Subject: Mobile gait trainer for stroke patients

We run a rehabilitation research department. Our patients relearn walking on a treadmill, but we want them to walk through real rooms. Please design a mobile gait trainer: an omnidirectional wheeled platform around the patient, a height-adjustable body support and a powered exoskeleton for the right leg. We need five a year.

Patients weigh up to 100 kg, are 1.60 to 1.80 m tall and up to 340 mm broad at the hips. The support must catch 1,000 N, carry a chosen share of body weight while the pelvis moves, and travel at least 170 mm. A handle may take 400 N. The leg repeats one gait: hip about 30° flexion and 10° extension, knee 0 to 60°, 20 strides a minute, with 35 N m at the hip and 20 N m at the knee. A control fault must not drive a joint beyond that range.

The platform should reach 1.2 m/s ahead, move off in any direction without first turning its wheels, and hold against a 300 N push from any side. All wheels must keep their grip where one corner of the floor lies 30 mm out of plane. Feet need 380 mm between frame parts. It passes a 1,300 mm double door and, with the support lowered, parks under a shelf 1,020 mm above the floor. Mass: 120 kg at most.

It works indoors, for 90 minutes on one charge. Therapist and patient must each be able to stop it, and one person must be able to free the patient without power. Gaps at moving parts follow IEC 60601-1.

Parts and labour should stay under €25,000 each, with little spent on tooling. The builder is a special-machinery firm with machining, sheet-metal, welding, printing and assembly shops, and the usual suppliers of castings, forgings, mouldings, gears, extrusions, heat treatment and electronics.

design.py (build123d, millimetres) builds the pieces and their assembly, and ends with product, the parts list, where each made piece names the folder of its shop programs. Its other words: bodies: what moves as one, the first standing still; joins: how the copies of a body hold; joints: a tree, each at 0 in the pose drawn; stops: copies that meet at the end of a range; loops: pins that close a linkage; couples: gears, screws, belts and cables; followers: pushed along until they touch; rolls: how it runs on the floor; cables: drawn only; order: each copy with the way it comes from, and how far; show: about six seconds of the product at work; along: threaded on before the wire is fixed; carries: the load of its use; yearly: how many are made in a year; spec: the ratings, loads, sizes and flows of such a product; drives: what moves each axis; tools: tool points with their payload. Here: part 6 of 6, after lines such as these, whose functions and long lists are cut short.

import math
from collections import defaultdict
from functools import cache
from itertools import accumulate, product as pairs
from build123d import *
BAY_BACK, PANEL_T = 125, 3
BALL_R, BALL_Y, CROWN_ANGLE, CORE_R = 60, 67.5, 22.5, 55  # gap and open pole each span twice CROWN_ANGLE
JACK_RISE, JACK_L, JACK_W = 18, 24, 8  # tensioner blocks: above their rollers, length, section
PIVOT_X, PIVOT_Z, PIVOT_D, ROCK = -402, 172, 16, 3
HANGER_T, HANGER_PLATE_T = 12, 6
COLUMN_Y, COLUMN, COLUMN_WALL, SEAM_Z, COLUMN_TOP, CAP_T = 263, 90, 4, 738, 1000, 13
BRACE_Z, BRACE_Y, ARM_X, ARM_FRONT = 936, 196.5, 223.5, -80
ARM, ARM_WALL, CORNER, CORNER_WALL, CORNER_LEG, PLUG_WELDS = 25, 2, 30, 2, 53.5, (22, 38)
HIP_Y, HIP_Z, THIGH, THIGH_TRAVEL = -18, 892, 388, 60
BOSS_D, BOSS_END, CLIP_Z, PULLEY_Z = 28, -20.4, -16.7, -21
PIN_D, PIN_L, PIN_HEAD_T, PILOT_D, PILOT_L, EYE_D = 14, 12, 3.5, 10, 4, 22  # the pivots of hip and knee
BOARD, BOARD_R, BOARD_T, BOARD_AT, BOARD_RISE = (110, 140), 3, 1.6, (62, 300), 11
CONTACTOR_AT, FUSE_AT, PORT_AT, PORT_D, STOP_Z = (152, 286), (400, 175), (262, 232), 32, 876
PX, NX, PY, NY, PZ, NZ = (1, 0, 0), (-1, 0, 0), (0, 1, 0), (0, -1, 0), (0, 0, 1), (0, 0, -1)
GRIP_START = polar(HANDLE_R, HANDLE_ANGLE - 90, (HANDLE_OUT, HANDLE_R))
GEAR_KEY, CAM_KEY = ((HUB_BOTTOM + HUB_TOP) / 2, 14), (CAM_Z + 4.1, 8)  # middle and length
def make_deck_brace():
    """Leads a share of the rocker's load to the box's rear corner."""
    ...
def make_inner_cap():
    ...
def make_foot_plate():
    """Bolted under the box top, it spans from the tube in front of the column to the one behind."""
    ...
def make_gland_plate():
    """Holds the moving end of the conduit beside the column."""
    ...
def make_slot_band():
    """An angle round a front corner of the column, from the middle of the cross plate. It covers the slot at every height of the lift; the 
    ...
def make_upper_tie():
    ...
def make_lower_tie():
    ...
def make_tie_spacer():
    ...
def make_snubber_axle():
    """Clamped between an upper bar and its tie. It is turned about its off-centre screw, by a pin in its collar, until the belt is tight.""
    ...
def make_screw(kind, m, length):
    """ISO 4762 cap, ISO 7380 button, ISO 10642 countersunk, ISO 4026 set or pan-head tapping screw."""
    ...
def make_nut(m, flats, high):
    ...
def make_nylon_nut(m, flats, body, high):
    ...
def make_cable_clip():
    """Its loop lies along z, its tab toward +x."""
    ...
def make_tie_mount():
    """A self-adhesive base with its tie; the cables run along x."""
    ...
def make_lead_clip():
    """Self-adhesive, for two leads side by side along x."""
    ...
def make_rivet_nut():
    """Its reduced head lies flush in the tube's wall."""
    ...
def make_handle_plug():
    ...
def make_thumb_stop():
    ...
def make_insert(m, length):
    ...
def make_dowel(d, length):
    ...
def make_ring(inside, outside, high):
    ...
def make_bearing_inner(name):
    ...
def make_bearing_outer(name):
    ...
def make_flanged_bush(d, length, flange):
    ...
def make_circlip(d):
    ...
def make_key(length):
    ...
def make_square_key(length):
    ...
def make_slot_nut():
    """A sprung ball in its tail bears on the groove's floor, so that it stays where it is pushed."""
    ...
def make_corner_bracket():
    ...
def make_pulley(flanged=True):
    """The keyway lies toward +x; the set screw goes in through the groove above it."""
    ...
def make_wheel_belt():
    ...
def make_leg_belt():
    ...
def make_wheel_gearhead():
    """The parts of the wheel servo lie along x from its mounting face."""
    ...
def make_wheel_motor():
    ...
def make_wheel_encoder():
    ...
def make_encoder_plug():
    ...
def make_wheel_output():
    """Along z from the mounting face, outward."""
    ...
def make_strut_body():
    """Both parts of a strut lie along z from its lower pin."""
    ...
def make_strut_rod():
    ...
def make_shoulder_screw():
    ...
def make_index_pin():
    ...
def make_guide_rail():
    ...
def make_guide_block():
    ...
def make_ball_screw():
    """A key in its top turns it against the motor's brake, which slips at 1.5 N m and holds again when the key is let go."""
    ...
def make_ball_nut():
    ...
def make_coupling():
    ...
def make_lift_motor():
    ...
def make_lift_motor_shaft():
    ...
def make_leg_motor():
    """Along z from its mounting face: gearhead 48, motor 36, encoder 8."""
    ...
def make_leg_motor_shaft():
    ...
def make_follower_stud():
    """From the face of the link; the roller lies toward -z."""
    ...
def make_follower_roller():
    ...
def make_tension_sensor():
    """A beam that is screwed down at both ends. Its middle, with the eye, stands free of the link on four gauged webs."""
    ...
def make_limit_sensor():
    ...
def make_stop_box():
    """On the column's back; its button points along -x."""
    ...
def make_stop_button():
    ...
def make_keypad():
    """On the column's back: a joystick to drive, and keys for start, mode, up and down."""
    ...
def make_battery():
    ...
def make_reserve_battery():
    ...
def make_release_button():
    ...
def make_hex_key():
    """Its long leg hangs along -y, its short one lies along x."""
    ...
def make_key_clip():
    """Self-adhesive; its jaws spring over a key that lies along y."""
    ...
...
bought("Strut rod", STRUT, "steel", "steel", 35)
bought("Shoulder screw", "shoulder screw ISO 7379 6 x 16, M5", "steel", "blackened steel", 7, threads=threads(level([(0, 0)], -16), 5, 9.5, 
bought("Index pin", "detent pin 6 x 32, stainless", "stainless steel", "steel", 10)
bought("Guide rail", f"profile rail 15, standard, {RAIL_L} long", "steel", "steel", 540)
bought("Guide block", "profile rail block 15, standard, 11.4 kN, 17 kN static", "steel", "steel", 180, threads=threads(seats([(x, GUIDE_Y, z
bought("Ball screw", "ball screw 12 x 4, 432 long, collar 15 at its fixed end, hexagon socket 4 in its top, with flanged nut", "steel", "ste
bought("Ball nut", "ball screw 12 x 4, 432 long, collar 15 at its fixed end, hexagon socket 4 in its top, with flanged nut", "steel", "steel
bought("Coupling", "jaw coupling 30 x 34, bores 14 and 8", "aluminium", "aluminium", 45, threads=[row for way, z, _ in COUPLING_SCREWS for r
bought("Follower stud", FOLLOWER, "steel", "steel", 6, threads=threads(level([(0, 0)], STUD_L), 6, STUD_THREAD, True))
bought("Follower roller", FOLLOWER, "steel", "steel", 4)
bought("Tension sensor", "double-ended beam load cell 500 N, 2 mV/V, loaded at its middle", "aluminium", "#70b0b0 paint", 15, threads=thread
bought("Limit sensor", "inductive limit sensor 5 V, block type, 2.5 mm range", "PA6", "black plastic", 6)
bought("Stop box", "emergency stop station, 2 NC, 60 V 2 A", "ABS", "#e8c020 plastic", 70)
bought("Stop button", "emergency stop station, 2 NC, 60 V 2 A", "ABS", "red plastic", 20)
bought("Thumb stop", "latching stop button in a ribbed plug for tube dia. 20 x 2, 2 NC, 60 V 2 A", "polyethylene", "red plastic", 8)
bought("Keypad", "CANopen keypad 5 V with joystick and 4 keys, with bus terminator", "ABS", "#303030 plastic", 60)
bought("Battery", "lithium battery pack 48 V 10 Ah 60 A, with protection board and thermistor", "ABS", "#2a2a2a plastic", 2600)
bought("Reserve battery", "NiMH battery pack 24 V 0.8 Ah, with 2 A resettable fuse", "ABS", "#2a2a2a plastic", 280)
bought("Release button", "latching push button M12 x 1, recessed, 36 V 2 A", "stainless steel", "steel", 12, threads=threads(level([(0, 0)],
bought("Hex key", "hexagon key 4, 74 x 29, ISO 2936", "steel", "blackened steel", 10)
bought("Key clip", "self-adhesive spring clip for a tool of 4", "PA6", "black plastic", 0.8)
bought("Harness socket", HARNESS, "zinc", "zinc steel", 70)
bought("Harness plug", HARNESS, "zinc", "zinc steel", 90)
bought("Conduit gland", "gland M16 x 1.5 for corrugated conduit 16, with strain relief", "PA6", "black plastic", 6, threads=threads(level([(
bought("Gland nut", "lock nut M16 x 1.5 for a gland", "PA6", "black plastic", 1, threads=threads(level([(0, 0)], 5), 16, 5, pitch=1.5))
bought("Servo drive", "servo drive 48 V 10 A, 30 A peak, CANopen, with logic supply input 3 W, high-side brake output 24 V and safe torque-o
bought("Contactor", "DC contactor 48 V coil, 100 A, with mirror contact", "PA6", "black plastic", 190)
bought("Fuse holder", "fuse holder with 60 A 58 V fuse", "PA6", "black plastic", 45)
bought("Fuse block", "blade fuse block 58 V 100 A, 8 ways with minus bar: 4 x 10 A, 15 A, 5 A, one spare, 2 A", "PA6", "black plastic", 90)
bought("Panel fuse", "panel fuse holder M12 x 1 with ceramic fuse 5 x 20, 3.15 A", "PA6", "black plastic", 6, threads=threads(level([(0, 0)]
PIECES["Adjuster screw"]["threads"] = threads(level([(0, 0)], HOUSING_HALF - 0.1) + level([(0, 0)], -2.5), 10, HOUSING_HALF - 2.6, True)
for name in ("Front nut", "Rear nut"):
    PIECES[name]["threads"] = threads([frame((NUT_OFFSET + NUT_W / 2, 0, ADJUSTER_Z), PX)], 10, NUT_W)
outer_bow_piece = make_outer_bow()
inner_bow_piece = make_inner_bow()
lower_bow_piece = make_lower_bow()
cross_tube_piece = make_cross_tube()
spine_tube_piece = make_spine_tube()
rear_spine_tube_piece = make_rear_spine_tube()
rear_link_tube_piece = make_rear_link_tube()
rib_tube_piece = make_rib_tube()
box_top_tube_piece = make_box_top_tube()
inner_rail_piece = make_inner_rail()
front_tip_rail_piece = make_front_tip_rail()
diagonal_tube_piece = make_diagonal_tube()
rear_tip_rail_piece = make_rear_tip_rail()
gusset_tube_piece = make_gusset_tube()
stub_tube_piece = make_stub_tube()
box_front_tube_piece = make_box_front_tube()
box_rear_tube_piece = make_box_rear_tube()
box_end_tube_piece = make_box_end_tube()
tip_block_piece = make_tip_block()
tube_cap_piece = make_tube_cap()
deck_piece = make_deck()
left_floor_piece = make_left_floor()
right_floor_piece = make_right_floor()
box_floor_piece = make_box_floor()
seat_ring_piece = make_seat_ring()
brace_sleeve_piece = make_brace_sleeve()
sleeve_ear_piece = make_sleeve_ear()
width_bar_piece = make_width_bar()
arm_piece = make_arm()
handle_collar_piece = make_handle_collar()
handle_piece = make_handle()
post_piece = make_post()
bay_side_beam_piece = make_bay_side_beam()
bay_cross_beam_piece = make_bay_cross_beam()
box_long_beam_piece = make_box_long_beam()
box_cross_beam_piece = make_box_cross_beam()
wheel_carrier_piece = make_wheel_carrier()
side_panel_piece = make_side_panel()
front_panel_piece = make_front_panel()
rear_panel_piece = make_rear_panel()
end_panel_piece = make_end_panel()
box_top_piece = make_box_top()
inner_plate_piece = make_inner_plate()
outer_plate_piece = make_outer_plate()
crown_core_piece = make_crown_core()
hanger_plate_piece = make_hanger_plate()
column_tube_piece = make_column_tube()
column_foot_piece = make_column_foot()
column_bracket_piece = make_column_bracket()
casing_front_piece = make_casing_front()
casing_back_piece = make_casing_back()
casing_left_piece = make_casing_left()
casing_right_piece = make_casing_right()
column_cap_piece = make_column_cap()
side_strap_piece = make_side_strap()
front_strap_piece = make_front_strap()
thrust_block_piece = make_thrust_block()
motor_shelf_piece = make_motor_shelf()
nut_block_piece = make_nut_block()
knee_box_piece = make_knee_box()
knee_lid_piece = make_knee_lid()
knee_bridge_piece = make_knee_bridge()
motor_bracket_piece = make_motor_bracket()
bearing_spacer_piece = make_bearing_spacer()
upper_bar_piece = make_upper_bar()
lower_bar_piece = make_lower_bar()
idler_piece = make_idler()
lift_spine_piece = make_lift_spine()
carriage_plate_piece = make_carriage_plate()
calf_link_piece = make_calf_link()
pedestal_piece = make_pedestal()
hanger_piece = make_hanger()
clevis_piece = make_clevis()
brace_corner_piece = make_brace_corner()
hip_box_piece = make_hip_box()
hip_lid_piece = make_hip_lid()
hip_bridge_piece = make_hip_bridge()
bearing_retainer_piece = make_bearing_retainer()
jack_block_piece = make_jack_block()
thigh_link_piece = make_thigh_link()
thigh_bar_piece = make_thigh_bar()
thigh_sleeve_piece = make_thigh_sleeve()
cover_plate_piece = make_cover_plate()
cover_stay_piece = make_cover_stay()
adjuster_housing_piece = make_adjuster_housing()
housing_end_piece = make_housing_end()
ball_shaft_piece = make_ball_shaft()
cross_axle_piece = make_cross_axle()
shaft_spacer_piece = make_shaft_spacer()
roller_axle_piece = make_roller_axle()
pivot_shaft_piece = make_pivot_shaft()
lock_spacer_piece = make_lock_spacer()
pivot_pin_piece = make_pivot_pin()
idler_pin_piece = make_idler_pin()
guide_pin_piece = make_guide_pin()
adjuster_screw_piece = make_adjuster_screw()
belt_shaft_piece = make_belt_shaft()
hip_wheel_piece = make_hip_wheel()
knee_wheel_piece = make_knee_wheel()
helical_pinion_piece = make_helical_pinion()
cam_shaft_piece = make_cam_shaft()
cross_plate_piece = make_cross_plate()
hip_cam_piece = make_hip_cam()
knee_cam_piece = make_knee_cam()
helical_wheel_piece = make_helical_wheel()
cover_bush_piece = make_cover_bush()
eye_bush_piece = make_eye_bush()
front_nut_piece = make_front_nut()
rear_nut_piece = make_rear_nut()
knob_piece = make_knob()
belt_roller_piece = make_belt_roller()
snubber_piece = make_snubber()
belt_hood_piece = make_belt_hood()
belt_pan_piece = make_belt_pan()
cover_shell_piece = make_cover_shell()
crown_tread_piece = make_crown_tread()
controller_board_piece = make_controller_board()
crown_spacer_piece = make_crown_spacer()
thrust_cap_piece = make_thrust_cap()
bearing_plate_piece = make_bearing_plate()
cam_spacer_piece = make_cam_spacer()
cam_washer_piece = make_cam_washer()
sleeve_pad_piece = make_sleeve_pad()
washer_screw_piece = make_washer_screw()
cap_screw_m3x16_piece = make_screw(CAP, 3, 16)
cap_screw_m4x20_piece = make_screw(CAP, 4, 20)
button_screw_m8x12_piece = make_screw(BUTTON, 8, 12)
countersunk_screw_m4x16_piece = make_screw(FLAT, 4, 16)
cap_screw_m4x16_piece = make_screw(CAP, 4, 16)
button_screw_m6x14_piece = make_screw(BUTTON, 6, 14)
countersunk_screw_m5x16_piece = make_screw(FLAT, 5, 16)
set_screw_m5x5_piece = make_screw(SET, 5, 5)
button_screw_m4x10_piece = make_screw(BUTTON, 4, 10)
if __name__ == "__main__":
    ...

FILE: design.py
    tapping_screw_3_5x19_piece = make_screw(TAPPING, 3.5, 19)
    button_screw_m4x8_piece = make_screw(BUTTON, 4, 8)
    cap_screw_m4x8_piece = make_screw(CAP, 4, 8)
    button_screw_m5x16_piece = make_screw(BUTTON, 5, 16)
    button_screw_m5x10_piece = make_screw(BUTTON, 5, 10)
    button_screw_m5x8_piece = make_screw(BUTTON, 5, 8)
    button_screw_m5x35_piece = make_screw(BUTTON, 5, 35)
    cap_screw_m6x20_piece = make_screw(CAP, 6, 20)
    set_screw_m5x8_piece = make_screw(SET, 5, 8)
    cap_screw_m5x16_piece = make_screw(CAP, 5, 16)
    cap_screw_m5x10_piece = make_screw(CAP, 5, 10)
    countersunk_screw_m6x16_piece = make_screw(FLAT, 6, 16)
    button_screw_m5x20_piece = make_screw(BUTTON, 5, 20)
    countersunk_screw_m4x12_piece = make_screw(FLAT, 4, 12)
    cap_screw_m8x20_piece = make_screw(CAP, 8, 20)
    cap_screw_m3x8_piece = make_screw(CAP, 3, 8)
    countersunk_screw_m5x20_piece = make_screw(FLAT, 5, 20)
    button_screw_m4x12_piece = make_screw(BUTTON, 4, 12)
    countersunk_screw_m6x25_piece = make_screw(FLAT, 6, 25)
    set_screw_m4x8_piece = make_screw(SET, 4, 8)
    countersunk_screw_m4x10_piece = make_screw(FLAT, 4, 10)
    countersunk_screw_m4x8_piece = make_screw(FLAT, 4, 8)
    countersunk_screw_m3x8_piece = make_screw(FLAT, 3, 8)
    cap_screw_m4x14_piece = make_screw(CAP, 4, 14)
    countersunk_screw_m3x12_piece = make_screw(FLAT, 3, 12)
    cap_screw_m4x12_piece = make_screw(CAP, 4, 12)
    countersunk_screw_m3x10_piece = make_screw(FLAT, 3, 10)
    countersunk_screw_m4x30_piece = make_screw(FLAT, 4, 30)
    countersunk_screw_m3x20_piece = make_screw(FLAT, 3, 20)
    button_screw_m3x8_piece = make_screw(BUTTON, 3, 8)
    countersunk_screw_m4x20_piece = make_screw(FLAT, 4, 20)
    countersunk_screw_m3x16_piece = make_screw(FLAT, 3, 16)
    button_screw_m4x6_piece = make_screw(BUTTON, 4, 6)
    button_screw_m6x16_piece = make_screw(BUTTON, 6, 16)
    countersunk_screw_m4x45_piece = make_screw(FLAT, 4, 45)
    countersunk_screw_m6x20_piece = make_screw(FLAT, 6, 20)
    inner_ring_6001_piece = make_bearing_inner("6001")
    outer_ring_6001_piece = make_bearing_outer("6001")
    inner_ring_6801_piece = make_bearing_inner("6801")
    outer_ring_6801_piece = make_bearing_outer("6801")
    inner_ring_6901_piece = make_bearing_inner("6901")
    outer_ring_6901_piece = make_bearing_outer("6901")
    inner_ring_688_piece = make_bearing_inner("688")
    inner_ring_7200_piece = make_bearing_inner("7200")
    inner_ring_6903_piece = make_bearing_inner("6903")
    inner_ring_708_piece = make_bearing_inner("708")
    inner_ring_71902_piece = make_bearing_inner("71902")
    inner_ring_6003_piece = make_bearing_inner("6003")
    outer_ring_688_piece = make_bearing_outer("688")
    outer_ring_7200_piece = make_bearing_outer("7200")
    outer_ring_6903_piece = make_bearing_outer("6903")
    outer_ring_708_piece = make_bearing_outer("708")
    outer_ring_71902_piece = make_bearing_outer("71902")
    outer_ring_6003_piece = make_bearing_outer("6003")
    dowel_3x12_piece = make_dowel(3, 12)
    dowel_3x18_piece = make_dowel(3, 18)
    dowel_4x28_piece = make_dowel(4, 28)
    dowel_4x12_piece = make_dowel(4, 12)
    dowel_4x18_piece = make_dowel(4, 18)
    key_4x4x20_piece = make_key(20)
    gear_key_piece = make_square_key(GEAR_KEY[1])
    cam_key_piece = make_square_key(CAM_KEY[1])
    circlip_8_piece = make_circlip(8)
    circlip_28_piece = make_circlip(28)
    insert_m4_piece = make_insert(4, JACK_W)
    rivet_nut_piece = make_rivet_nut()
    handle_plug_piece = make_handle_plug()
    nut_m8_piece = make_nut(8, 13, 6.8)
    nylon_nut_m5_piece = make_nylon_nut(5, 8, 4.7, 6.2)
    nylon_nut_m6_piece = make_nylon_nut(6, 10, 5.2, 7)
    cable_clip_piece = make_cable_clip()
    lock_nut_m10_piece = make_nut(10, 16, 5)
    main_switch_piece = make_main_switch()
    charge_socket_piece = make_charge_socket()
    slot_nut_piece = make_slot_nut()
    corner_bracket_piece = make_corner_bracket()
    bush_16_piece = make_flanged_bush(PIVOT_D, HANGER_T, 24)
    bush_14_piece = make_flanged_bush(PIN_D, PIN_L, EYE_D)
    shim_28_piece = make_ring(BOSS_D + 0.1, 40, 2)
    board_spacer_piece = make_ring(3.2, 6, BOARD_RISE)
    grommet_32_piece = make_grommet(PORT_D + 8, PORT_D, PANEL_T)
    grommet_6_piece = make_grommet(12, 6, COLUMN_WALL)
    grommet_3_piece = make_grommet(7, 3.1, ARM_WALL)
    pulley_piece = make_pulley()
    wheel_belt_piece = make_wheel_belt()
    leg_belt_piece = make_leg_belt()
    wheel_gearhead_piece = make_wheel_gearhead()
    wheel_motor_piece = make_wheel_motor()
    wheel_encoder_piece = make_wheel_encoder()
    encoder_plug_piece = make_encoder_plug()
    wheel_output_piece = make_wheel_output()
    lift_motor_piece = make_lift_motor()
    lift_motor_shaft_piece = make_lift_motor_shaft()
    leg_motor_piece = make_leg_motor()
    leg_motor_shaft_piece = make_leg_motor_shaft()
    strut_body_piece = make_strut_body()
    strut_rod_piece = make_strut_rod()
    shoulder_screw_piece = make_shoulder_screw()
    index_pin_piece = make_index_pin()
    guide_rail_piece = make_guide_rail()
    guide_block_piece = make_guide_block()
    ball_screw_piece = make_ball_screw()
    ball_nut_piece = make_ball_nut()
    coupling_piece = make_coupling()
    follower_stud_piece = make_follower_stud()
    follower_roller_piece = make_follower_roller()
    tension_sensor_piece = make_tension_sensor()
    limit_sensor_piece = make_limit_sensor()
    stop_box_piece = make_stop_box()
    stop_button_piece = make_stop_button()
    battery_piece = make_battery()
    servo_drive_piece = make_servo_drive()
    contactor_piece = make_contactor()
    fuse_holder_piece = make_fuse_holder()
    fuse_block_piece = make_fuse_block()
    panel_fuse_piece = make_panel_fuse()
    tie_mount_piece = make_tie_mount()
    plain_pulley_piece = make_pulley(False)
    keypad_piece = make_keypad()
    thumb_stop_piece = make_thumb_stop()
    lead_clip_piece = make_lead_clip()
    cap_screw_m4x25_piece = make_screw(CAP, 4, 25)
    reserve_battery_piece = make_reserve_battery()
    deck_brace_piece = make_deck_brace()
    inner_cap_piece = make_inner_cap()
    foot_plate_piece = make_foot_plate()
    cap_screw_m8x30_piece = make_screw(CAP, 8, 30)
    release_button_piece = make_release_button()
    key_clip_piece = make_key_clip()
    hex_key_piece = make_hex_key()
    harness_socket_piece = make_harness_socket()
    harness_plug_piece = make_harness_plug()
    gland_plate_piece = make_gland_plate()
    conduit_gland_piece = make_conduit_gland()
    gland_nut_piece = make_nut(16, 20, 5)
    cap_screw_m3x10_piece = make_screw(CAP, 3, 10)
    cap_screw_m5x8_piece = make_screw(CAP, 5, 8)
    inner_ring_608_piece = make_bearing_inner("608")
    outer_ring_608_piece = make_bearing_outer("608")
    cap_screw_m5x20_piece = make_screw(CAP, 5, 20)
    inner_ring_6900_piece = make_bearing_inner("6900")
    outer_ring_6900_piece = make_bearing_outer("6900")
    snubber_axle_piece = make_snubber_axle()
    upper_tie_piece = make_upper_tie()
    countersunk_screw_m5x45_piece = make_screw(FLAT, 5, 45)
    tie_spacer_piece = make_tie_spacer()
    lower_tie_piece = make_lower_tie()
    slot_band_piece = make_slot_band()
    assembly = Compound(children=[
        *[place * outer_bow_piece for place in PLACES["Outer bow"]],  # Outer bow
        *[place * inner_bow_piece for place in PLACES["Inner bow"]],  # Inner bow
        *[place * lower_bow_piece for place in PLACES["Lower bow"]],  # Lower bow
        *[place * cross_tube_piece for place in PLACES["Cross tube"]],  # Cross tube
        *[place * spine_tube_piece for place in PLACES["Spine tube"]],  # Spine tube
        *[place * rear_spine_tube_piece for place in PLACES["Rear spine tube"]],  # Rear spine tube
        *[place * rear_link_tube_piece for place in PLACES["Rear link tube"]],  # Rear link tube
        *[place * rib_tube_piece for place in PLACES["Rib tube"]],  # Rib tube
        *[place * box_top_tube_piece for place in PLACES["Box top tube"]],  # Box top tube
        *[place * inner_rail_piece for place in PLACES["Inner rail"]],  # Inner rail
        *[place * front_tip_rail_piece for place in PLACES["Front tip rail"]],  # Front tip rail
        *[place * diagonal_tube_piece for place in PLACES["Diagonal tube"]],  # Diagonal tube
        *[place * rear_tip_rail_piece for place in PLACES["Rear tip rail"]],  # Rear tip rail
        *[place * gusset_tube_piece for place in PLACES["Gusset tube"]],  # Gusset tube
        *[place * stub_tube_piece for place in PLACES["Stub tube"]],  # Stub tube
        *[place * box_front_tube_piece for place in PLACES["Box front tube"]],  # Box front tube
        *[place * box_rear_tube_piece for place in PLACES["Box rear tube"]],  # Box rear tube
        *[place * box_end_tube_piece for place in PLACES["Box end tube"]],  # Box end tube
        *[place * tip_block_piece for place in PLACES["Tip block"]],  # Tip block
        *[place * tube_cap_piece for place in PLACES["Tube cap"]],  # Tube cap
        *[place * deck_piece for place in PLACES["Deck"]],  # Deck
        *[place * left_floor_piece for place in PLACES["Left floor"]],  # Left floor
        *[place * right_floor_piece for place in PLACES["Right floor"]],  # Right floor
        *[place * box_floor_piece for place in PLACES["Box floor"]],  # Box floor
        *[place * seat_ring_piece for place in PLACES["Seat ring"]],  # Seat ring
        *[place * brace_sleeve_piece for place in PLACES["Brace sleeve"]],  # Brace sleeve
        *[place * sleeve_ear_piece for place in PLACES["Sleeve ear"]],  # Sleeve ear
        *[place * width_bar_piece for place in PLACES["Width bar"]],  # Width bar
        *[place * arm_piece for place in PLACES["Arm"]],  # Arm
        *[place * handle_collar_piece for place in PLACES["Handle collar"]],  # Handle collar
        *[place * handle_piece for place in PLACES["Handle"]],  # Handle
        *[place * post_piece for place in PLACES["Post"]],  # Post
        *[place * bay_side_beam_piece for place in PLACES["Bay side beam"]],  # Bay side beam
        *[place * bay_cross_beam_piece for place in PLACES["Bay cross beam"]],  # Bay cross beam
        *[place * box_long_beam_piece for place in PLACES["Box long beam"]],  # Box long beam
        *[place * box_cross_beam_piece for place in PLACES["Box cross beam"]],  # Box cross beam
        *[place * wheel_carrier_piece for place in PLACES["Wheel carrier"]],  # Wheel carrier
        *[place * side_panel_piece for place in PLACES["Side panel"]],  # Side panel
        *[place * front_panel_piece for place in PLACES["Front panel"]],  # Front panel
        *[place * rear_panel_piece for place in PLACES["Rear panel"]],  # Rear panel
        *[place * end_panel_piece for place in PLACES["End panel"]],  # End panel
        *[place * box_top_piece for place in PLACES["Box top"]],  # Box top
        *[place * inner_plate_piece for place in PLACES["Inner plate"]],  # Inner plate
        *[place * outer_plate_piece for place in PLACES["Outer plate"]],  # Outer plate
        *[place * crown_core_piece for place in PLACES["Crown core"]],  # Crown core
        *[place * hanger_plate_piece for place in PLACES["Hanger plate"]],  # Hanger plate
        *[place * column_tube_piece for place in PLACES["Column tube"]],  # Column tube
        *[place * column_foot_piece for place in PLACES["Column foot"]],  # Column foot
        *[place * column_bracket_piece for place in PLACES["Column bracket"]],  # Column bracket
        *[place * casing_front_piece for place in PLACES["Casing front"]],  # Casing front
        *[place * casing_back_piece for place in PLACES["Casing back"]],  # Casing back
        *[place * casing_left_piece for place in PLACES["Casing left"]],  # Casing left
        *[place * casing_right_piece for place in PLACES["Casing right"]],  # Casing right
        *[place * column_cap_piece for place in PLACES["Column cap"]],  # Column cap
        *[place * side_strap_piece for place in PLACES["Side strap"]],  # Side strap
        *[place * front_strap_piece for place in PLACES["Front strap"]],  # Front strap
        *[place * thrust_block_piece for place in PLACES["Thrust block"]],  # Thrust block
        *[place * motor_shelf_piece for place in PLACES["Motor shelf"]],  # Motor shelf
        *[place * nut_block_piece for place in PLACES["Nut block"]],  # Nut block
        *[place * knee_box_piece for place in PLACES["Knee box"]],  # Knee box
        *[place * knee_lid_piece for place in PLACES["Knee lid"]],  # Knee lid
        *[place * knee_bridge_piece for place in PLACES["Knee bridge"]],  # Knee bridge
        *[place * motor_bracket_piece for place in PLACES["Motor bracket"]],  # Motor bracket
        *[place * bearing_spacer_piece for place in PLACES["Bearing spacer"]],  # Bearing spacer
        *[place * upper_bar_piece for place in PLACES["Upper bar"]],  # Upper bar
        *[place * lower_bar_piece for place in PLACES["Lower bar"]],  # Lower bar
        *[place * idler_piece for place in PLACES["Idler"]],  # Idler
        *[place * lift_spine_piece for place in PLACES["Lift spine"]],  # Lift spine
        *[place * carriage_plate_piece for place in PLACES["Carriage plate"]],  # Carriage plate
        *[place * calf_link_piece for place in PLACES["Calf link"]],  # Calf link
        *[place * pedestal_piece for place in PLACES["Pedestal"]],  # Pedestal
        *[place * hanger_piece for place in PLACES["Hanger"]],  # Hanger
        *[place * clevis_piece for place in PLACES["Clevis"]],  # Clevis
        *[place * brace_corner_piece for place in PLACES["Brace corner"]],  # Brace corner
        *[place * hip_box_piece for place in PLACES["Hip box"]],  # Hip box
        *[place * hip_lid_piece for place in PLACES["Hip lid"]],  # Hip lid
        *[place * hip_bridge_piece for place in PLACES["Hip bridge"]],  # Hip bridge
        *[place * bearing_retainer_piece for place in PLACES["Bearing retainer"]],  # Bearing retainer
        *[place * jack_block_piece for place in PLACES["Jack block"]],  # Jack block
        *[place * thigh_link_piece for place in PLACES["Thigh link"]],  # Thigh link
        *[place * thigh_bar_piece for place in PLACES["Thigh bar"]],  # Thigh bar
        *[place * thigh_sleeve_piece for place in PLACES["Thigh sleeve"]],  # Thigh sleeve
        *[place * cover_plate_piece for place in PLACES["Cover plate"]],  # Cover plate
        *[place * cover_stay_piece for place in PLACES["Cover stay"]],  # Cover stay
        *[place * adjuster_housing_piece for place in PLACES["Adjuster housing"]],  # Adjuster housing
        *[place * housing_end_piece for place in PLACES["Housing end"]],  # Housing end
        *[place * ball_shaft_piece for place in PLACES["Ball shaft"]],  # Ball shaft
        *[place * cross_axle_piece for place in PLACES["Cross axle"]],  # Cross axle
        *[place * shaft_spacer_piece for place in PLACES["Shaft spacer"]],  # Shaft spacer
        *[place * roller_axle_piece for place in PLACES["Roller axle"]],  # Roller axle
        *[place * pivot_shaft_piece for place in PLACES["Pivot shaft"]],  # Pivot shaft
        *[place * lock_spacer_piece for place in PLACES["Lock spacer"]],  # Lock spacer
        *[place * pivot_pin_piece for place in PLACES["Pivot pin"]],  # Pivot pin
        *[place * idler_pin_piece for place in PLACES["Idler pin"]],  # Idler pin
        *[place * guide_pin_piece for place in PLACES["Guide pin"]],  # Guide pin
        *[place * adjuster_screw_piece for place in PLACES["Adjuster screw"]],  # Adjuster screw
        *[place * belt_shaft_piece for place in PLACES["Belt shaft"]],  # Belt shaft
        *[place * hip_wheel_piece for place in PLACES["Hip wheel"]],  # Hip wheel
        *[place * knee_wheel_piece for place in PLACES["Knee wheel"]],  # Knee wheel
        *[place * helical_pinion_piece for place in PLACES["Helical pinion"]],  # Helical pinion
        *[place * cam_shaft_piece for place in PLACES["Cam shaft"]],  # Cam shaft
        *[place * cross_plate_piece for place in PLACES["Cross plate"]],  # Cross plate
        *[place * hip_cam_piece for place in PLACES["Hip cam"]],  # Hip cam
        *[place * knee_cam_piece for place in PLACES["Knee cam"]],  # Knee cam
        *[place * helical_wheel_piece for place in PLACES["Helical wheel"]],  # Helical wheel
        *[place * cover_bush_piece for place in PLACES["Cover bush"]],  # Cover bush
        *[place * eye_bush_piece for place in PLACES["Eye bush"]],  # Eye bush
        *[place * front_nut_piece for place in PLACES["Front nut"]],  # Front nut
        *[place * rear_nut_piece for place in PLACES["Rear nut"]],  # Rear nut
        *[place * knob_piece for place in PLACES["Knob"]],  # Knob
        *[place * belt_roller_piece for place in PLACES["Belt roller"]],  # Belt roller
        *[place * snubber_piece for place in PLACES["Snubber"]],  # Snubber
        *[place * belt_hood_piece for place in PLACES["Belt hood"]],  # Belt hood
        *[place * belt_pan_piece for place in PLACES["Belt pan"]],  # Belt pan
        *[place * cover_shell_piece for place in PLACES["Cover shell"]],  # Cover shell
        *[place * crown_tread_piece for place in PLACES["Crown tread"]],  # Crown tread
        *[place * controller_board_piece for place in PLACES["Controller board"]],  # Controller board
        *[place * crown_spacer_piece for place in PLACES["Crown spacer"]],  # Crown spacer
        *[place * thrust_cap_piece for place in PLACES["Thrust cap"]],  # Thrust cap
        *[place * bearing_plate_piece for place in PLACES["Bearing plate"]],  # Bearing plate
        *[place * cam_spacer_piece for place in PLACES["Cam spacer"]],  # Cam spacer
        *[place * cam_washer_piece for place in PLACES["Cam washer"]],  # Cam washer
        *[place * sleeve_pad_piece for place in PLACES["Sleeve pad"]],  # Sleeve pad
        *[place * washer_screw_piece for place in PLACES["Cap screw M6x16 with washer"]],  # Cap screw M6x16 with washer
        *[place * cap_screw_m3x16_piece for place in PLACES["Cap screw M3x16"]],  # Cap screw M3x16
        *[place * cap_screw_m4x20_piece for place in PLACES["Cap screw M4x20"]],  # Cap screw M4x20
        *[place * button_screw_m8x12_piece for place in PLACES["Button screw M8x12"]],  # Button screw M8x12
        *[place * countersunk_screw_m4x16_piece for place in PLACES["Countersunk screw M4x16"]],  # Countersunk screw M4x16
        *[place * cap_screw_m4x16_piece for place in PLACES["Cap screw M4x16"]],  # Cap screw M4x16
        *[place * button_screw_m6x14_piece for place in PLACES["Button screw M6x14"]],  # Button screw M6x14
        *[place * countersunk_screw_m5x16_piece for place in PLACES["Countersunk screw M5x16"]],  # Countersunk screw M5x16
        *[place * set_screw_m5x5_piece for place in PLACES["Set screw M5x5"]],  # Set screw M5x5
        *[place * button_screw_m4x10_piece for place in PLACES["Button screw M4x10"]],  # Button screw M4x10
        *[place * tapping_screw_3_5x19_piece for place in PLACES["Tapping screw 3.5x19"]],  # Tapping screw 3.5x19
        *[place * button_screw_m4x8_piece for place in PLACES["Button screw M4x8"]],  # Button screw M4x8
        *[place * cap_screw_m4x8_piece for place in PLACES["Cap screw M4x8"]],  # Cap screw M4x8
        *[place * button_screw_m5x16_piece for place in PLACES["Button screw M5x16"]],  # Button screw M5x16
        *[place * button_screw_m5x10_piece for place in PLACES["Button screw M5x10"]],  # Button screw M5x10
        *[place * button_screw_m5x8_piece for place in PLACES["Button screw M5x8"]],  # Button screw M5x8
        *[place * button_screw_m5x35_piece for place in PLACES["Button screw M5x35"]],  # Button screw M5x35
        *[place * cap_screw_m6x20_piece for place in PLACES["Cap screw M6x20"]],  # Cap screw M6x20
        *[place * set_screw_m5x8_piece for place in PLACES["Set screw M5x8"]],  # Set screw M5x8
        *[place * cap_screw_m5x16_piece for place in PLACES["Cap screw M5x16"]],  # Cap screw M5x16
        *[place * cap_screw_m5x10_piece for place in PLACES["Cap screw M5x10"]],  # Cap screw M5x10
        *[place * countersunk_screw_m6x16_piece for place in PLACES["Countersunk screw M6x16"]],  # Countersunk screw M6x16
        *[place * button_screw_m5x20_piece for place in PLACES["Button screw M5x20"]],  # Button screw M5x20
        *[place * countersunk_screw_m4x12_piece for place in PLACES["Countersunk screw M4x12"]],  # Countersunk screw M4x12
        *[place * cap_screw_m8x20_piece for place in PLACES["Cap screw M8x20"]],  # Cap screw M8x20
        *[place * cap_screw_m3x8_piece for place in PLACES["Cap screw M3x8"]],  # Cap screw M3x8
        *[place * countersunk_screw_m5x20_piece for place in PLACES["Countersunk screw M5x20"]],  # Countersunk screw M5x20
        *[place * button_screw_m4x12_piece for place in PLACES["Button screw M4x12"]],  # Button screw M4x12
        *[place * countersunk_screw_m6x25_piece for place in PLACES["Countersunk screw M6x25"]],  # Countersunk screw M6x25
        *[place * set_screw_m4x8_piece for place in PLACES["Set screw M4x8"]],  # Set screw M4x8
        *[place * countersunk_screw_m4x10_piece for place in PLACES["Countersunk screw M4x10"]],  # Countersunk screw M4x10
        *[place * countersunk_screw_m4x8_piece for place in PLACES["Countersunk screw M4x8"]],  # Countersunk screw M4x8
        *[place * countersunk_screw_m3x8_piece for place in PLACES["Countersunk screw M3x8"]],  # Countersunk screw M3x8
        *[place * cap_screw_m4x14_piece for place in PLACES["Cap screw M4x14"]],  # Cap screw M4x14
        *[place * countersunk_screw_m3x12_piece for place in PLACES["Countersunk screw M3x12"]],  # Countersunk screw M3x12
        *[place * cap_screw_m4x12_piece for place in PLACES["Cap screw M4x12"]],  # Cap screw M4x12
        *[place * countersunk_screw_m3x10_piece for place in PLACES["Countersunk screw M3x10"]],  # Countersunk screw M3x10
        *[place * countersunk_screw_m4x30_piece for place in PLACES["Countersunk screw M4x30"]],  # Countersunk screw M4x30
        *[place * countersunk_screw_m3x20_piece for place in PLACES["Countersunk screw M3x20"]],  # Countersunk screw M3x20
        *[place * button_screw_m3x8_piece for place in PLACES["Button screw M3x8"]],  # Button screw M3x8
        *[place * countersunk_screw_m4x20_piece for place in PLACES["Countersunk screw M4x20"]],  # Countersunk screw M4x20
        *[place * countersunk_screw_m3x16_piece for place in PLACES["Countersunk screw M3x16"]],  # Countersunk screw M3x16
        *[place * button_screw_m4x6_piece for place in PLACES["Button screw M4x6"]],  # Button screw M4x6
        *[place * button_screw_m6x16_piece for place in PLACES["Button screw M6x16"]],  # Button screw M6x16
        *[place * countersunk_screw_m4x45_piece for place in PLACES["Countersunk screw M4x45"]],  # Countersunk screw M4x45
        *[place * countersunk_screw_m6x20_piece for place in PLACES["Countersunk screw M6x20"]],  # Countersunk screw M6x20
        *[place * inner_ring_6001_piece for place in PLACES["Inner ring 6001"]],  # Inner ring 6001
        *[place * outer_ring_6001_piece for place in PLACES["Outer ring 6001"]],  # Outer ring 6001
        *[place * inner_ring_6801_piece for place in PLACES["Inner ring 6801"]],  # Inner ring 6801
        *[place * outer_ring_6801_piece for place in PLACES["Outer ring 6801"]],  # Outer ring 6801
        *[place * inner_ring_6901_piece for place in PLACES["Inner ring 6901"]],  # Inner ring 6901
        *[place * outer_ring_6901_piece for place in PLACES["Outer ring 6901"]],  # Outer ring 6901
        *[place * inner_ring_688_piece for place in PLACES["Inner ring 688"]],  # Inner ring 688
        *[place * inner_ring_7200_piece for place in PLACES["Inner ring 7200"]],  # Inner ring 7200
        *[place * inner_ring_6903_piece for place in PLACES["Inner ring 6903"]],  # Inner ring 6903
        *[place * inner_ring_708_piece for place in PLACES["Inner ring 708"]],  # Inner ring 708
        *[place * inner_ring_71902_piece for place in PLACES["Inner ring 71902"]],  # Inner ring 71902
        *[place * inner_ring_6003_piece for place in PLACES["Inner ring 6003"]],  # Inner ring 6003
        *[place * outer_ring_688_piece for place in PLACES["Outer ring 688"]],  # Outer ring 688
        *[place * outer_ring_7200_piece for place in PLACES["Outer ring 7200"]],  # Outer ring 7200
        *[place * outer_ring_6903_piece for place in PLACES["Outer ring 6903"]],  # Outer ring 6903
        *[place * outer_ring_708_piece for place in PLACES["Outer ring 708"]],  # Outer ring 708
        *[place * outer_ring_71902_piece for place in PLACES["Outer ring 71902"]],  # Outer ring 71902
        *[place * outer_ring_6003_piece for place in PLACES["Outer ring 6003"]],  # Outer ring 6003
        *[place * dowel_3x12_piece for place in PLACES["Dowel 3x12"]],  # Dowel 3x12
        *[place * dowel_3x18_piece for place in PLACES["Dowel 3x18"]],  # Dowel 3x18
        *[place * dowel_4x28_piece for place in PLACES["Dowel 4x28"]],  # Dowel 4x28
        *[place * dowel_4x12_piece for place in PLACES["Dowel 4x12"]],  # Dowel 4x12
        *[place * dowel_4x18_piece for place in PLACES["Dowel 4x18"]],  # Dowel 4x18
        *[place * key_4x4x20_piece for place in PLACES["Key 4x4x20"]],  # Key 4x4x20
        *[place * gear_key_piece for place in PLACES["Gear key"]],  # Gear key
        *[place * cam_key_piece for place in PLACES["Cam key"]],  # Cam key
        *[place * circlip_8_piece for place in PLACES["Circlip 8"]],  # Circlip 8
        *[place * circlip_28_piece for place in PLACES["Circlip 28"]],  # Circlip 28
        *[place * insert_m4_piece for place in PLACES["Insert M4"]],  # Insert M4
        *[place * rivet_nut_piece for place in PLACES["Rivet nut"]],  # Rivet nut
        *[place * handle_plug_piece for place in PLACES["Handle plug"]],  # Handle plug
        *[place * nut_m8_piece for place in PLACES["Nut M8"]],  # Nut M8
        *[place * nylon_nut_m5_piece for place in PLACES["Nylon nut M5"]],  # Nylon nut M5
        *[place * nylon_nut_m6_piece for place in PLACES["Nylon nut M6"]],  # Nylon nut M6

        *[place * cable_clip_piece for place in PLACES["Cable clip"]],  # Cable clip
        *[place * lock_nut_m10_piece for place in PLACES["Lock nut M10"]],  # Lock nut M10
        *[place * main_switch_piece for place in PLACES["Main switch"]],  # Main switch
        *[place * charge_socket_piece for place in PLACES["Charge socket"]],  # Charge socket
        *[place * slot_nut_piece for place in PLACES["Slot nut"]],  # Slot nut
        *[place * corner_bracket_piece for place in PLACES["Corner bracket"]],  # Corner bracket
        *[place * bush_16_piece for place in PLACES["Bush 16"]],  # Bush 16
        *[place * bush_14_piece for place in PLACES["Bush 14"]],  # Bush 14
        *[place * shim_28_piece for place in PLACES["Shim 28"]],  # Shim 28
        *[place * board_spacer_piece for place in PLACES["Board spacer"]],  # Board spacer
        *[place * grommet_32_piece for place in PLACES["Grommet 32"]],  # Grommet 32
        *[place * grommet_6_piece for place in PLACES["Grommet 6"]],  # Grommet 6
        *[place * grommet_3_piece for place in PLACES["Grommet 3"]],  # Grommet 3
        *[place * pulley_piece for place in PLACES["Pulley"]],  # Pulley
        *[place * wheel_belt_piece for place in PLACES["Wheel belt"]],  # Wheel belt
        *[place * leg_belt_piece for place in PLACES["Leg belt"]],  # Leg belt
        *[place * wheel_gearhead_piece for place in PLACES["Wheel gearhead"]],  # Wheel gearhead
        *[place * wheel_motor_piece for place in PLACES["Wheel motor"]],  # Wheel motor
        *[place * wheel_encoder_piece for place in PLACES["Wheel encoder"]],  # Wheel encoder
        *[place * encoder_plug_piece for place in PLACES["Encoder plug"]],  # Encoder plug
        *[place * wheel_output_piece for place in PLACES["Wheel output"]],  # Wheel output
        *[place * lift_motor_piece for place in PLACES["Lift motor"]],  # Lift motor
        *[place * lift_motor_shaft_piece for place in PLACES["Lift motor shaft"]],  # Lift motor shaft
        *[place * leg_motor_piece for place in PLACES["Leg motor"]],  # Leg motor
        *[place * leg_motor_shaft_piece for place in PLACES["Leg motor shaft"]],  # Leg motor shaft
        *[place * strut_body_piece for place in PLACES["Strut body"]],  # Strut body
        *[place * strut_rod_piece for place in PLACES["Strut rod"]],  # Strut rod
        *[place * shoulder_screw_piece for place in PLACES["Shoulder screw"]],  # Shoulder screw
        *[place * index_pin_piece for place in PLACES["Index pin"]],  # Index pin
        *[place * guide_rail_piece for place in PLACES["Guide rail"]],  # Guide rail
        *[place * guide_block_piece for place in PLACES["Guide block"]],  # Guide block
        *[place * ball_screw_piece for place in PLACES["Ball screw"]],  # Ball screw
        *[place * ball_nut_piece for place in PLACES["Ball nut"]],  # Ball nut
        *[place * coupling_piece for place in PLACES["Coupling"]],  # Coupling
        *[place * follower_stud_piece for place in PLACES["Follower stud"]],  # Follower stud
        *[place * follower_roller_piece for place in PLACES["Follower roller"]],  # Follower roller
        *[place * tension_sensor_piece for place in PLACES["Tension sensor"]],  # Tension sensor
        *[place * limit_sensor_piece for place in PLACES["Limit sensor"]],  # Limit sensor
        *[place * stop_box_piece for place in PLACES["Stop box"]],  # Stop box
        *[place * stop_button_piece for place in PLACES["Stop button"]],  # Stop button
        *[place * battery_piece for place in PLACES["Battery"]],  # Battery
        *[place * servo_drive_piece for place in PLACES["Servo drive"]],  # Servo drive
        *[place * contactor_piece for place in PLACES["Contactor"]],  # Contactor
        *[place * fuse_holder_piece for place in PLACES["Fuse holder"]],  # Fuse holder
        *[place * fuse_block_piece for place in PLACES["Fuse block"]],  # Fuse block
        *[place * panel_fuse_piece for place in PLACES["Panel fuse"]],  # Panel fuse
        *[place * tie_mount_piece for place in PLACES["Tie mount"]],  # Tie mount
        *[place * plain_pulley_piece for place in PLACES["Plain pulley"]],  # Plain pulley
        *[place * keypad_piece for place in PLACES["Keypad"]],  # Keypad
        *[place * thumb_stop_piece for place in PLACES["Thumb stop"]],  # Thumb stop
        *[place * lead_clip_piece for place in PLACES["Lead clip"]],  # Lead clip
        *[place * cap_screw_m4x25_piece for place in PLACES["Cap screw M4x25"]],  # Cap screw M4x25
        *[place * reserve_battery_piece for place in PLACES["Reserve battery"]],  # Reserve battery
        *[place * deck_brace_piece for place in PLACES["Deck brace"]],  # Deck brace
        *[place * inner_cap_piece for place in PLACES["Inner cap"]],  # Inner cap
        *[place * foot_plate_piece for place in PLACES["Foot plate"]],  # Foot plate
        *[place * cap_screw_m8x30_piece for place in PLACES["Cap screw M8x30"]],  # Cap screw M8x30
        *[place * release_button_piece for place in PLACES["Release button"]],  # Release button
        *[place * key_clip_piece for place in PLACES["Key clip"]],  # Key clip
        *[place * hex_key_piece for place in PLACES["Hex key"]],  # Hex key
        *[place * harness_socket_piece for place in PLACES["Harness socket"]],  # Harness socket
        *[place * harness_plug_piece for place in PLACES["Harness plug"]],  # Harness plug
        *[place * gland_plate_piece for place in PLACES["Gland plate"]],  # Gland plate
        *[place * conduit_gland_piece for place in PLACES["Conduit gland"]],  # Conduit gland
        *[place * gland_nut_piece for place in PLACES["Gland nut"]],  # Gland nut
        *[place * cap_screw_m3x10_piece for place in PLACES["Cap screw M3x10"]],  # Cap screw M3x10
        *[place * cap_screw_m5x8_piece for place in PLACES["Cap screw M5x8"]],  # Cap screw M5x8
        *[place * inner_ring_608_piece for place in PLACES["Inner ring 608"]],  # Inner ring 608
        *[place * outer_ring_608_piece for place in PLACES["Outer ring 608"]],  # Outer ring 608
        *[place * cap_screw_m5x20_piece for place in PLACES["Cap screw M5x20"]],  # Cap screw M5x20
        *[place * inner_ring_6900_piece for place in PLACES["Inner ring 6900"]],  # Inner ring 6900
        *[place * outer_ring_6900_piece for place in PLACES["Outer ring 6900"]],  # Outer ring 6900
        *[place * snubber_axle_piece for place in PLACES["Snubber axle"]],  # Snubber axle
        *[place * upper_tie_piece for place in PLACES["Upper tie"]],  # Upper tie
        *[place * countersunk_screw_m5x45_piece for place in PLACES["Countersunk screw M5x45"]],  # Countersunk screw M5x45
        *[place * tie_spacer_piece for place in PLACES["Tie spacer"]],  # Tie spacer
        *[place * lower_tie_piece for place in PLACES["Lower tie"]],  # Lower tie
        *[place * slot_band_piece for place in PLACES["Slot band"]],  # Slot band
    ])

WALK = 1060  # two strides; the wheels stand at 45 degrees to the way
WHEEL_TURN = round(math.degrees(WALK * math.cos(math.radians(45)) / BALL_R), 1)

LOADS = [{"joint": "hip", "newton_metres": 35}, {"joint": "knee", "newton_metres": 20}, {"on": "Handle-2", "newtons": 400, "way": NZ, "at": plain((ARM_X, ARM_FRONT - GRIP_START[0], BRACE_Z + GRIP_START[1]))}]

product = {
    "name": "Mobile gait rehabilitation exoskeleton platform",
    "yearly": 5,
    "pieces": PIECES,
    "bodies": dict(BODIES),
    "joins": JOINS,
    "joints": JOINTS,
    "stops": STOPS,
    "loops": LOOPS,
    "couples": COUPLES,
    "followers": FOLLOWERS,
    "drives": DRIVES,
    "rolls": {"along": NY, "wheels": [[ball, *treads] for ball, treads in TREADS.items() if ball.endswith("1")]},  # each wheel's second ball follows by its belt
    "tools": [{"on": "Brace sleeve-1", "at": [0, HIP_Y, BRACE_Z], "payload_kg": 100}],
    "carries": [{"on": ["Arm-1", "Arm-2"], "newtons": 1000}],
    # Rails. 48 V, 60 A: battery, main fuse beside it, contactor and fuse block, on single cores of 10 mm2; from there each drive has its own fuse and its own cable of 2 x 1.5 mm2.
    # 48 V, 3.15 A: from the contactor's input through the panel fuse to the charge socket, and to main switch and board (0.6 A; 1.5 A while it charges the drives). 5 V, 1 A and 3.3 V, 0.3 A: the board's converters.
    # 48 V, 1 A: from the board to the drives' logic inputs (18 W), so that encoders and CAN stay alive while the contactor is open.
    # 24 V, 2 A: the reserve battery, which the board keeps charged. Through the release button and a diode each it opens the four wheel brakes (1.2 A), whatever else has failed.
    # Drives 1 to 4: the wheel servos (5.5 A, limited to 5.5 A for their belts; fuses 10 A). Drive 5: the lift (10 A, limited to 15 A; 15 A). Drive 6: the leg (2.6 A, limited to 3.9 A for its gearhead; 5 A). The peaks under "drives" are these limits: 41 A in all.
    # Each motor has one cable for phases and brake (the leg's has no brake) and one for its encoder, both from its drive. CAN, torque-off and logic supply run from the board from drive to drive; CAN and 5 V also go to the keypad, which commands the robot.
    # Board inputs: the thigh's and the calf's tension sensor, the lift's two limit sensors, the contactor's mirror contact, the release button and the drives' voltage.
    # Board outputs, each by its own transistor: the contactor's coil, the torque-off channel, and a PTC that charges the drives' capacitors before the contactor closes, through the fuse block's 2 A way.
    # The therapist's stop button and the user's thumb stop lie in series, on two channels: one feeds coil and PTC, the other the drives' torque-off inputs. Either channel stops all drives, and the brakes fall in.
    # To free the user without power: the release button lets the platform roll to a chair; the key on the column's back winds the leg straight at the hip box's front, and the lift down through the cap, there with its long leg in the screw, as the raised slot bands leave only the short one room to turn.
    # The board starts only at the keypad's start key, and not while the wheels are released or the mirror contact shows a welded contactor.
    "cables": CABLES,
    "order": ORDER,
    "show": [
        {"move": {"lift": -100}, "seconds": 1.2},
        {"move": {"lift": 0}, "seconds": 1.2},
        {"move": {"hip cam": 720, "roll": WALK, **{f"{name} wheel": WHEEL_TURN * (1 if "left" in name else -1) for name in UNITS}}, "seconds": 5.4, "steady": True},
    ],
    "spec": {"grams": 100000, "volts": 48, "watts": 1300, "loads": LOADS},
}
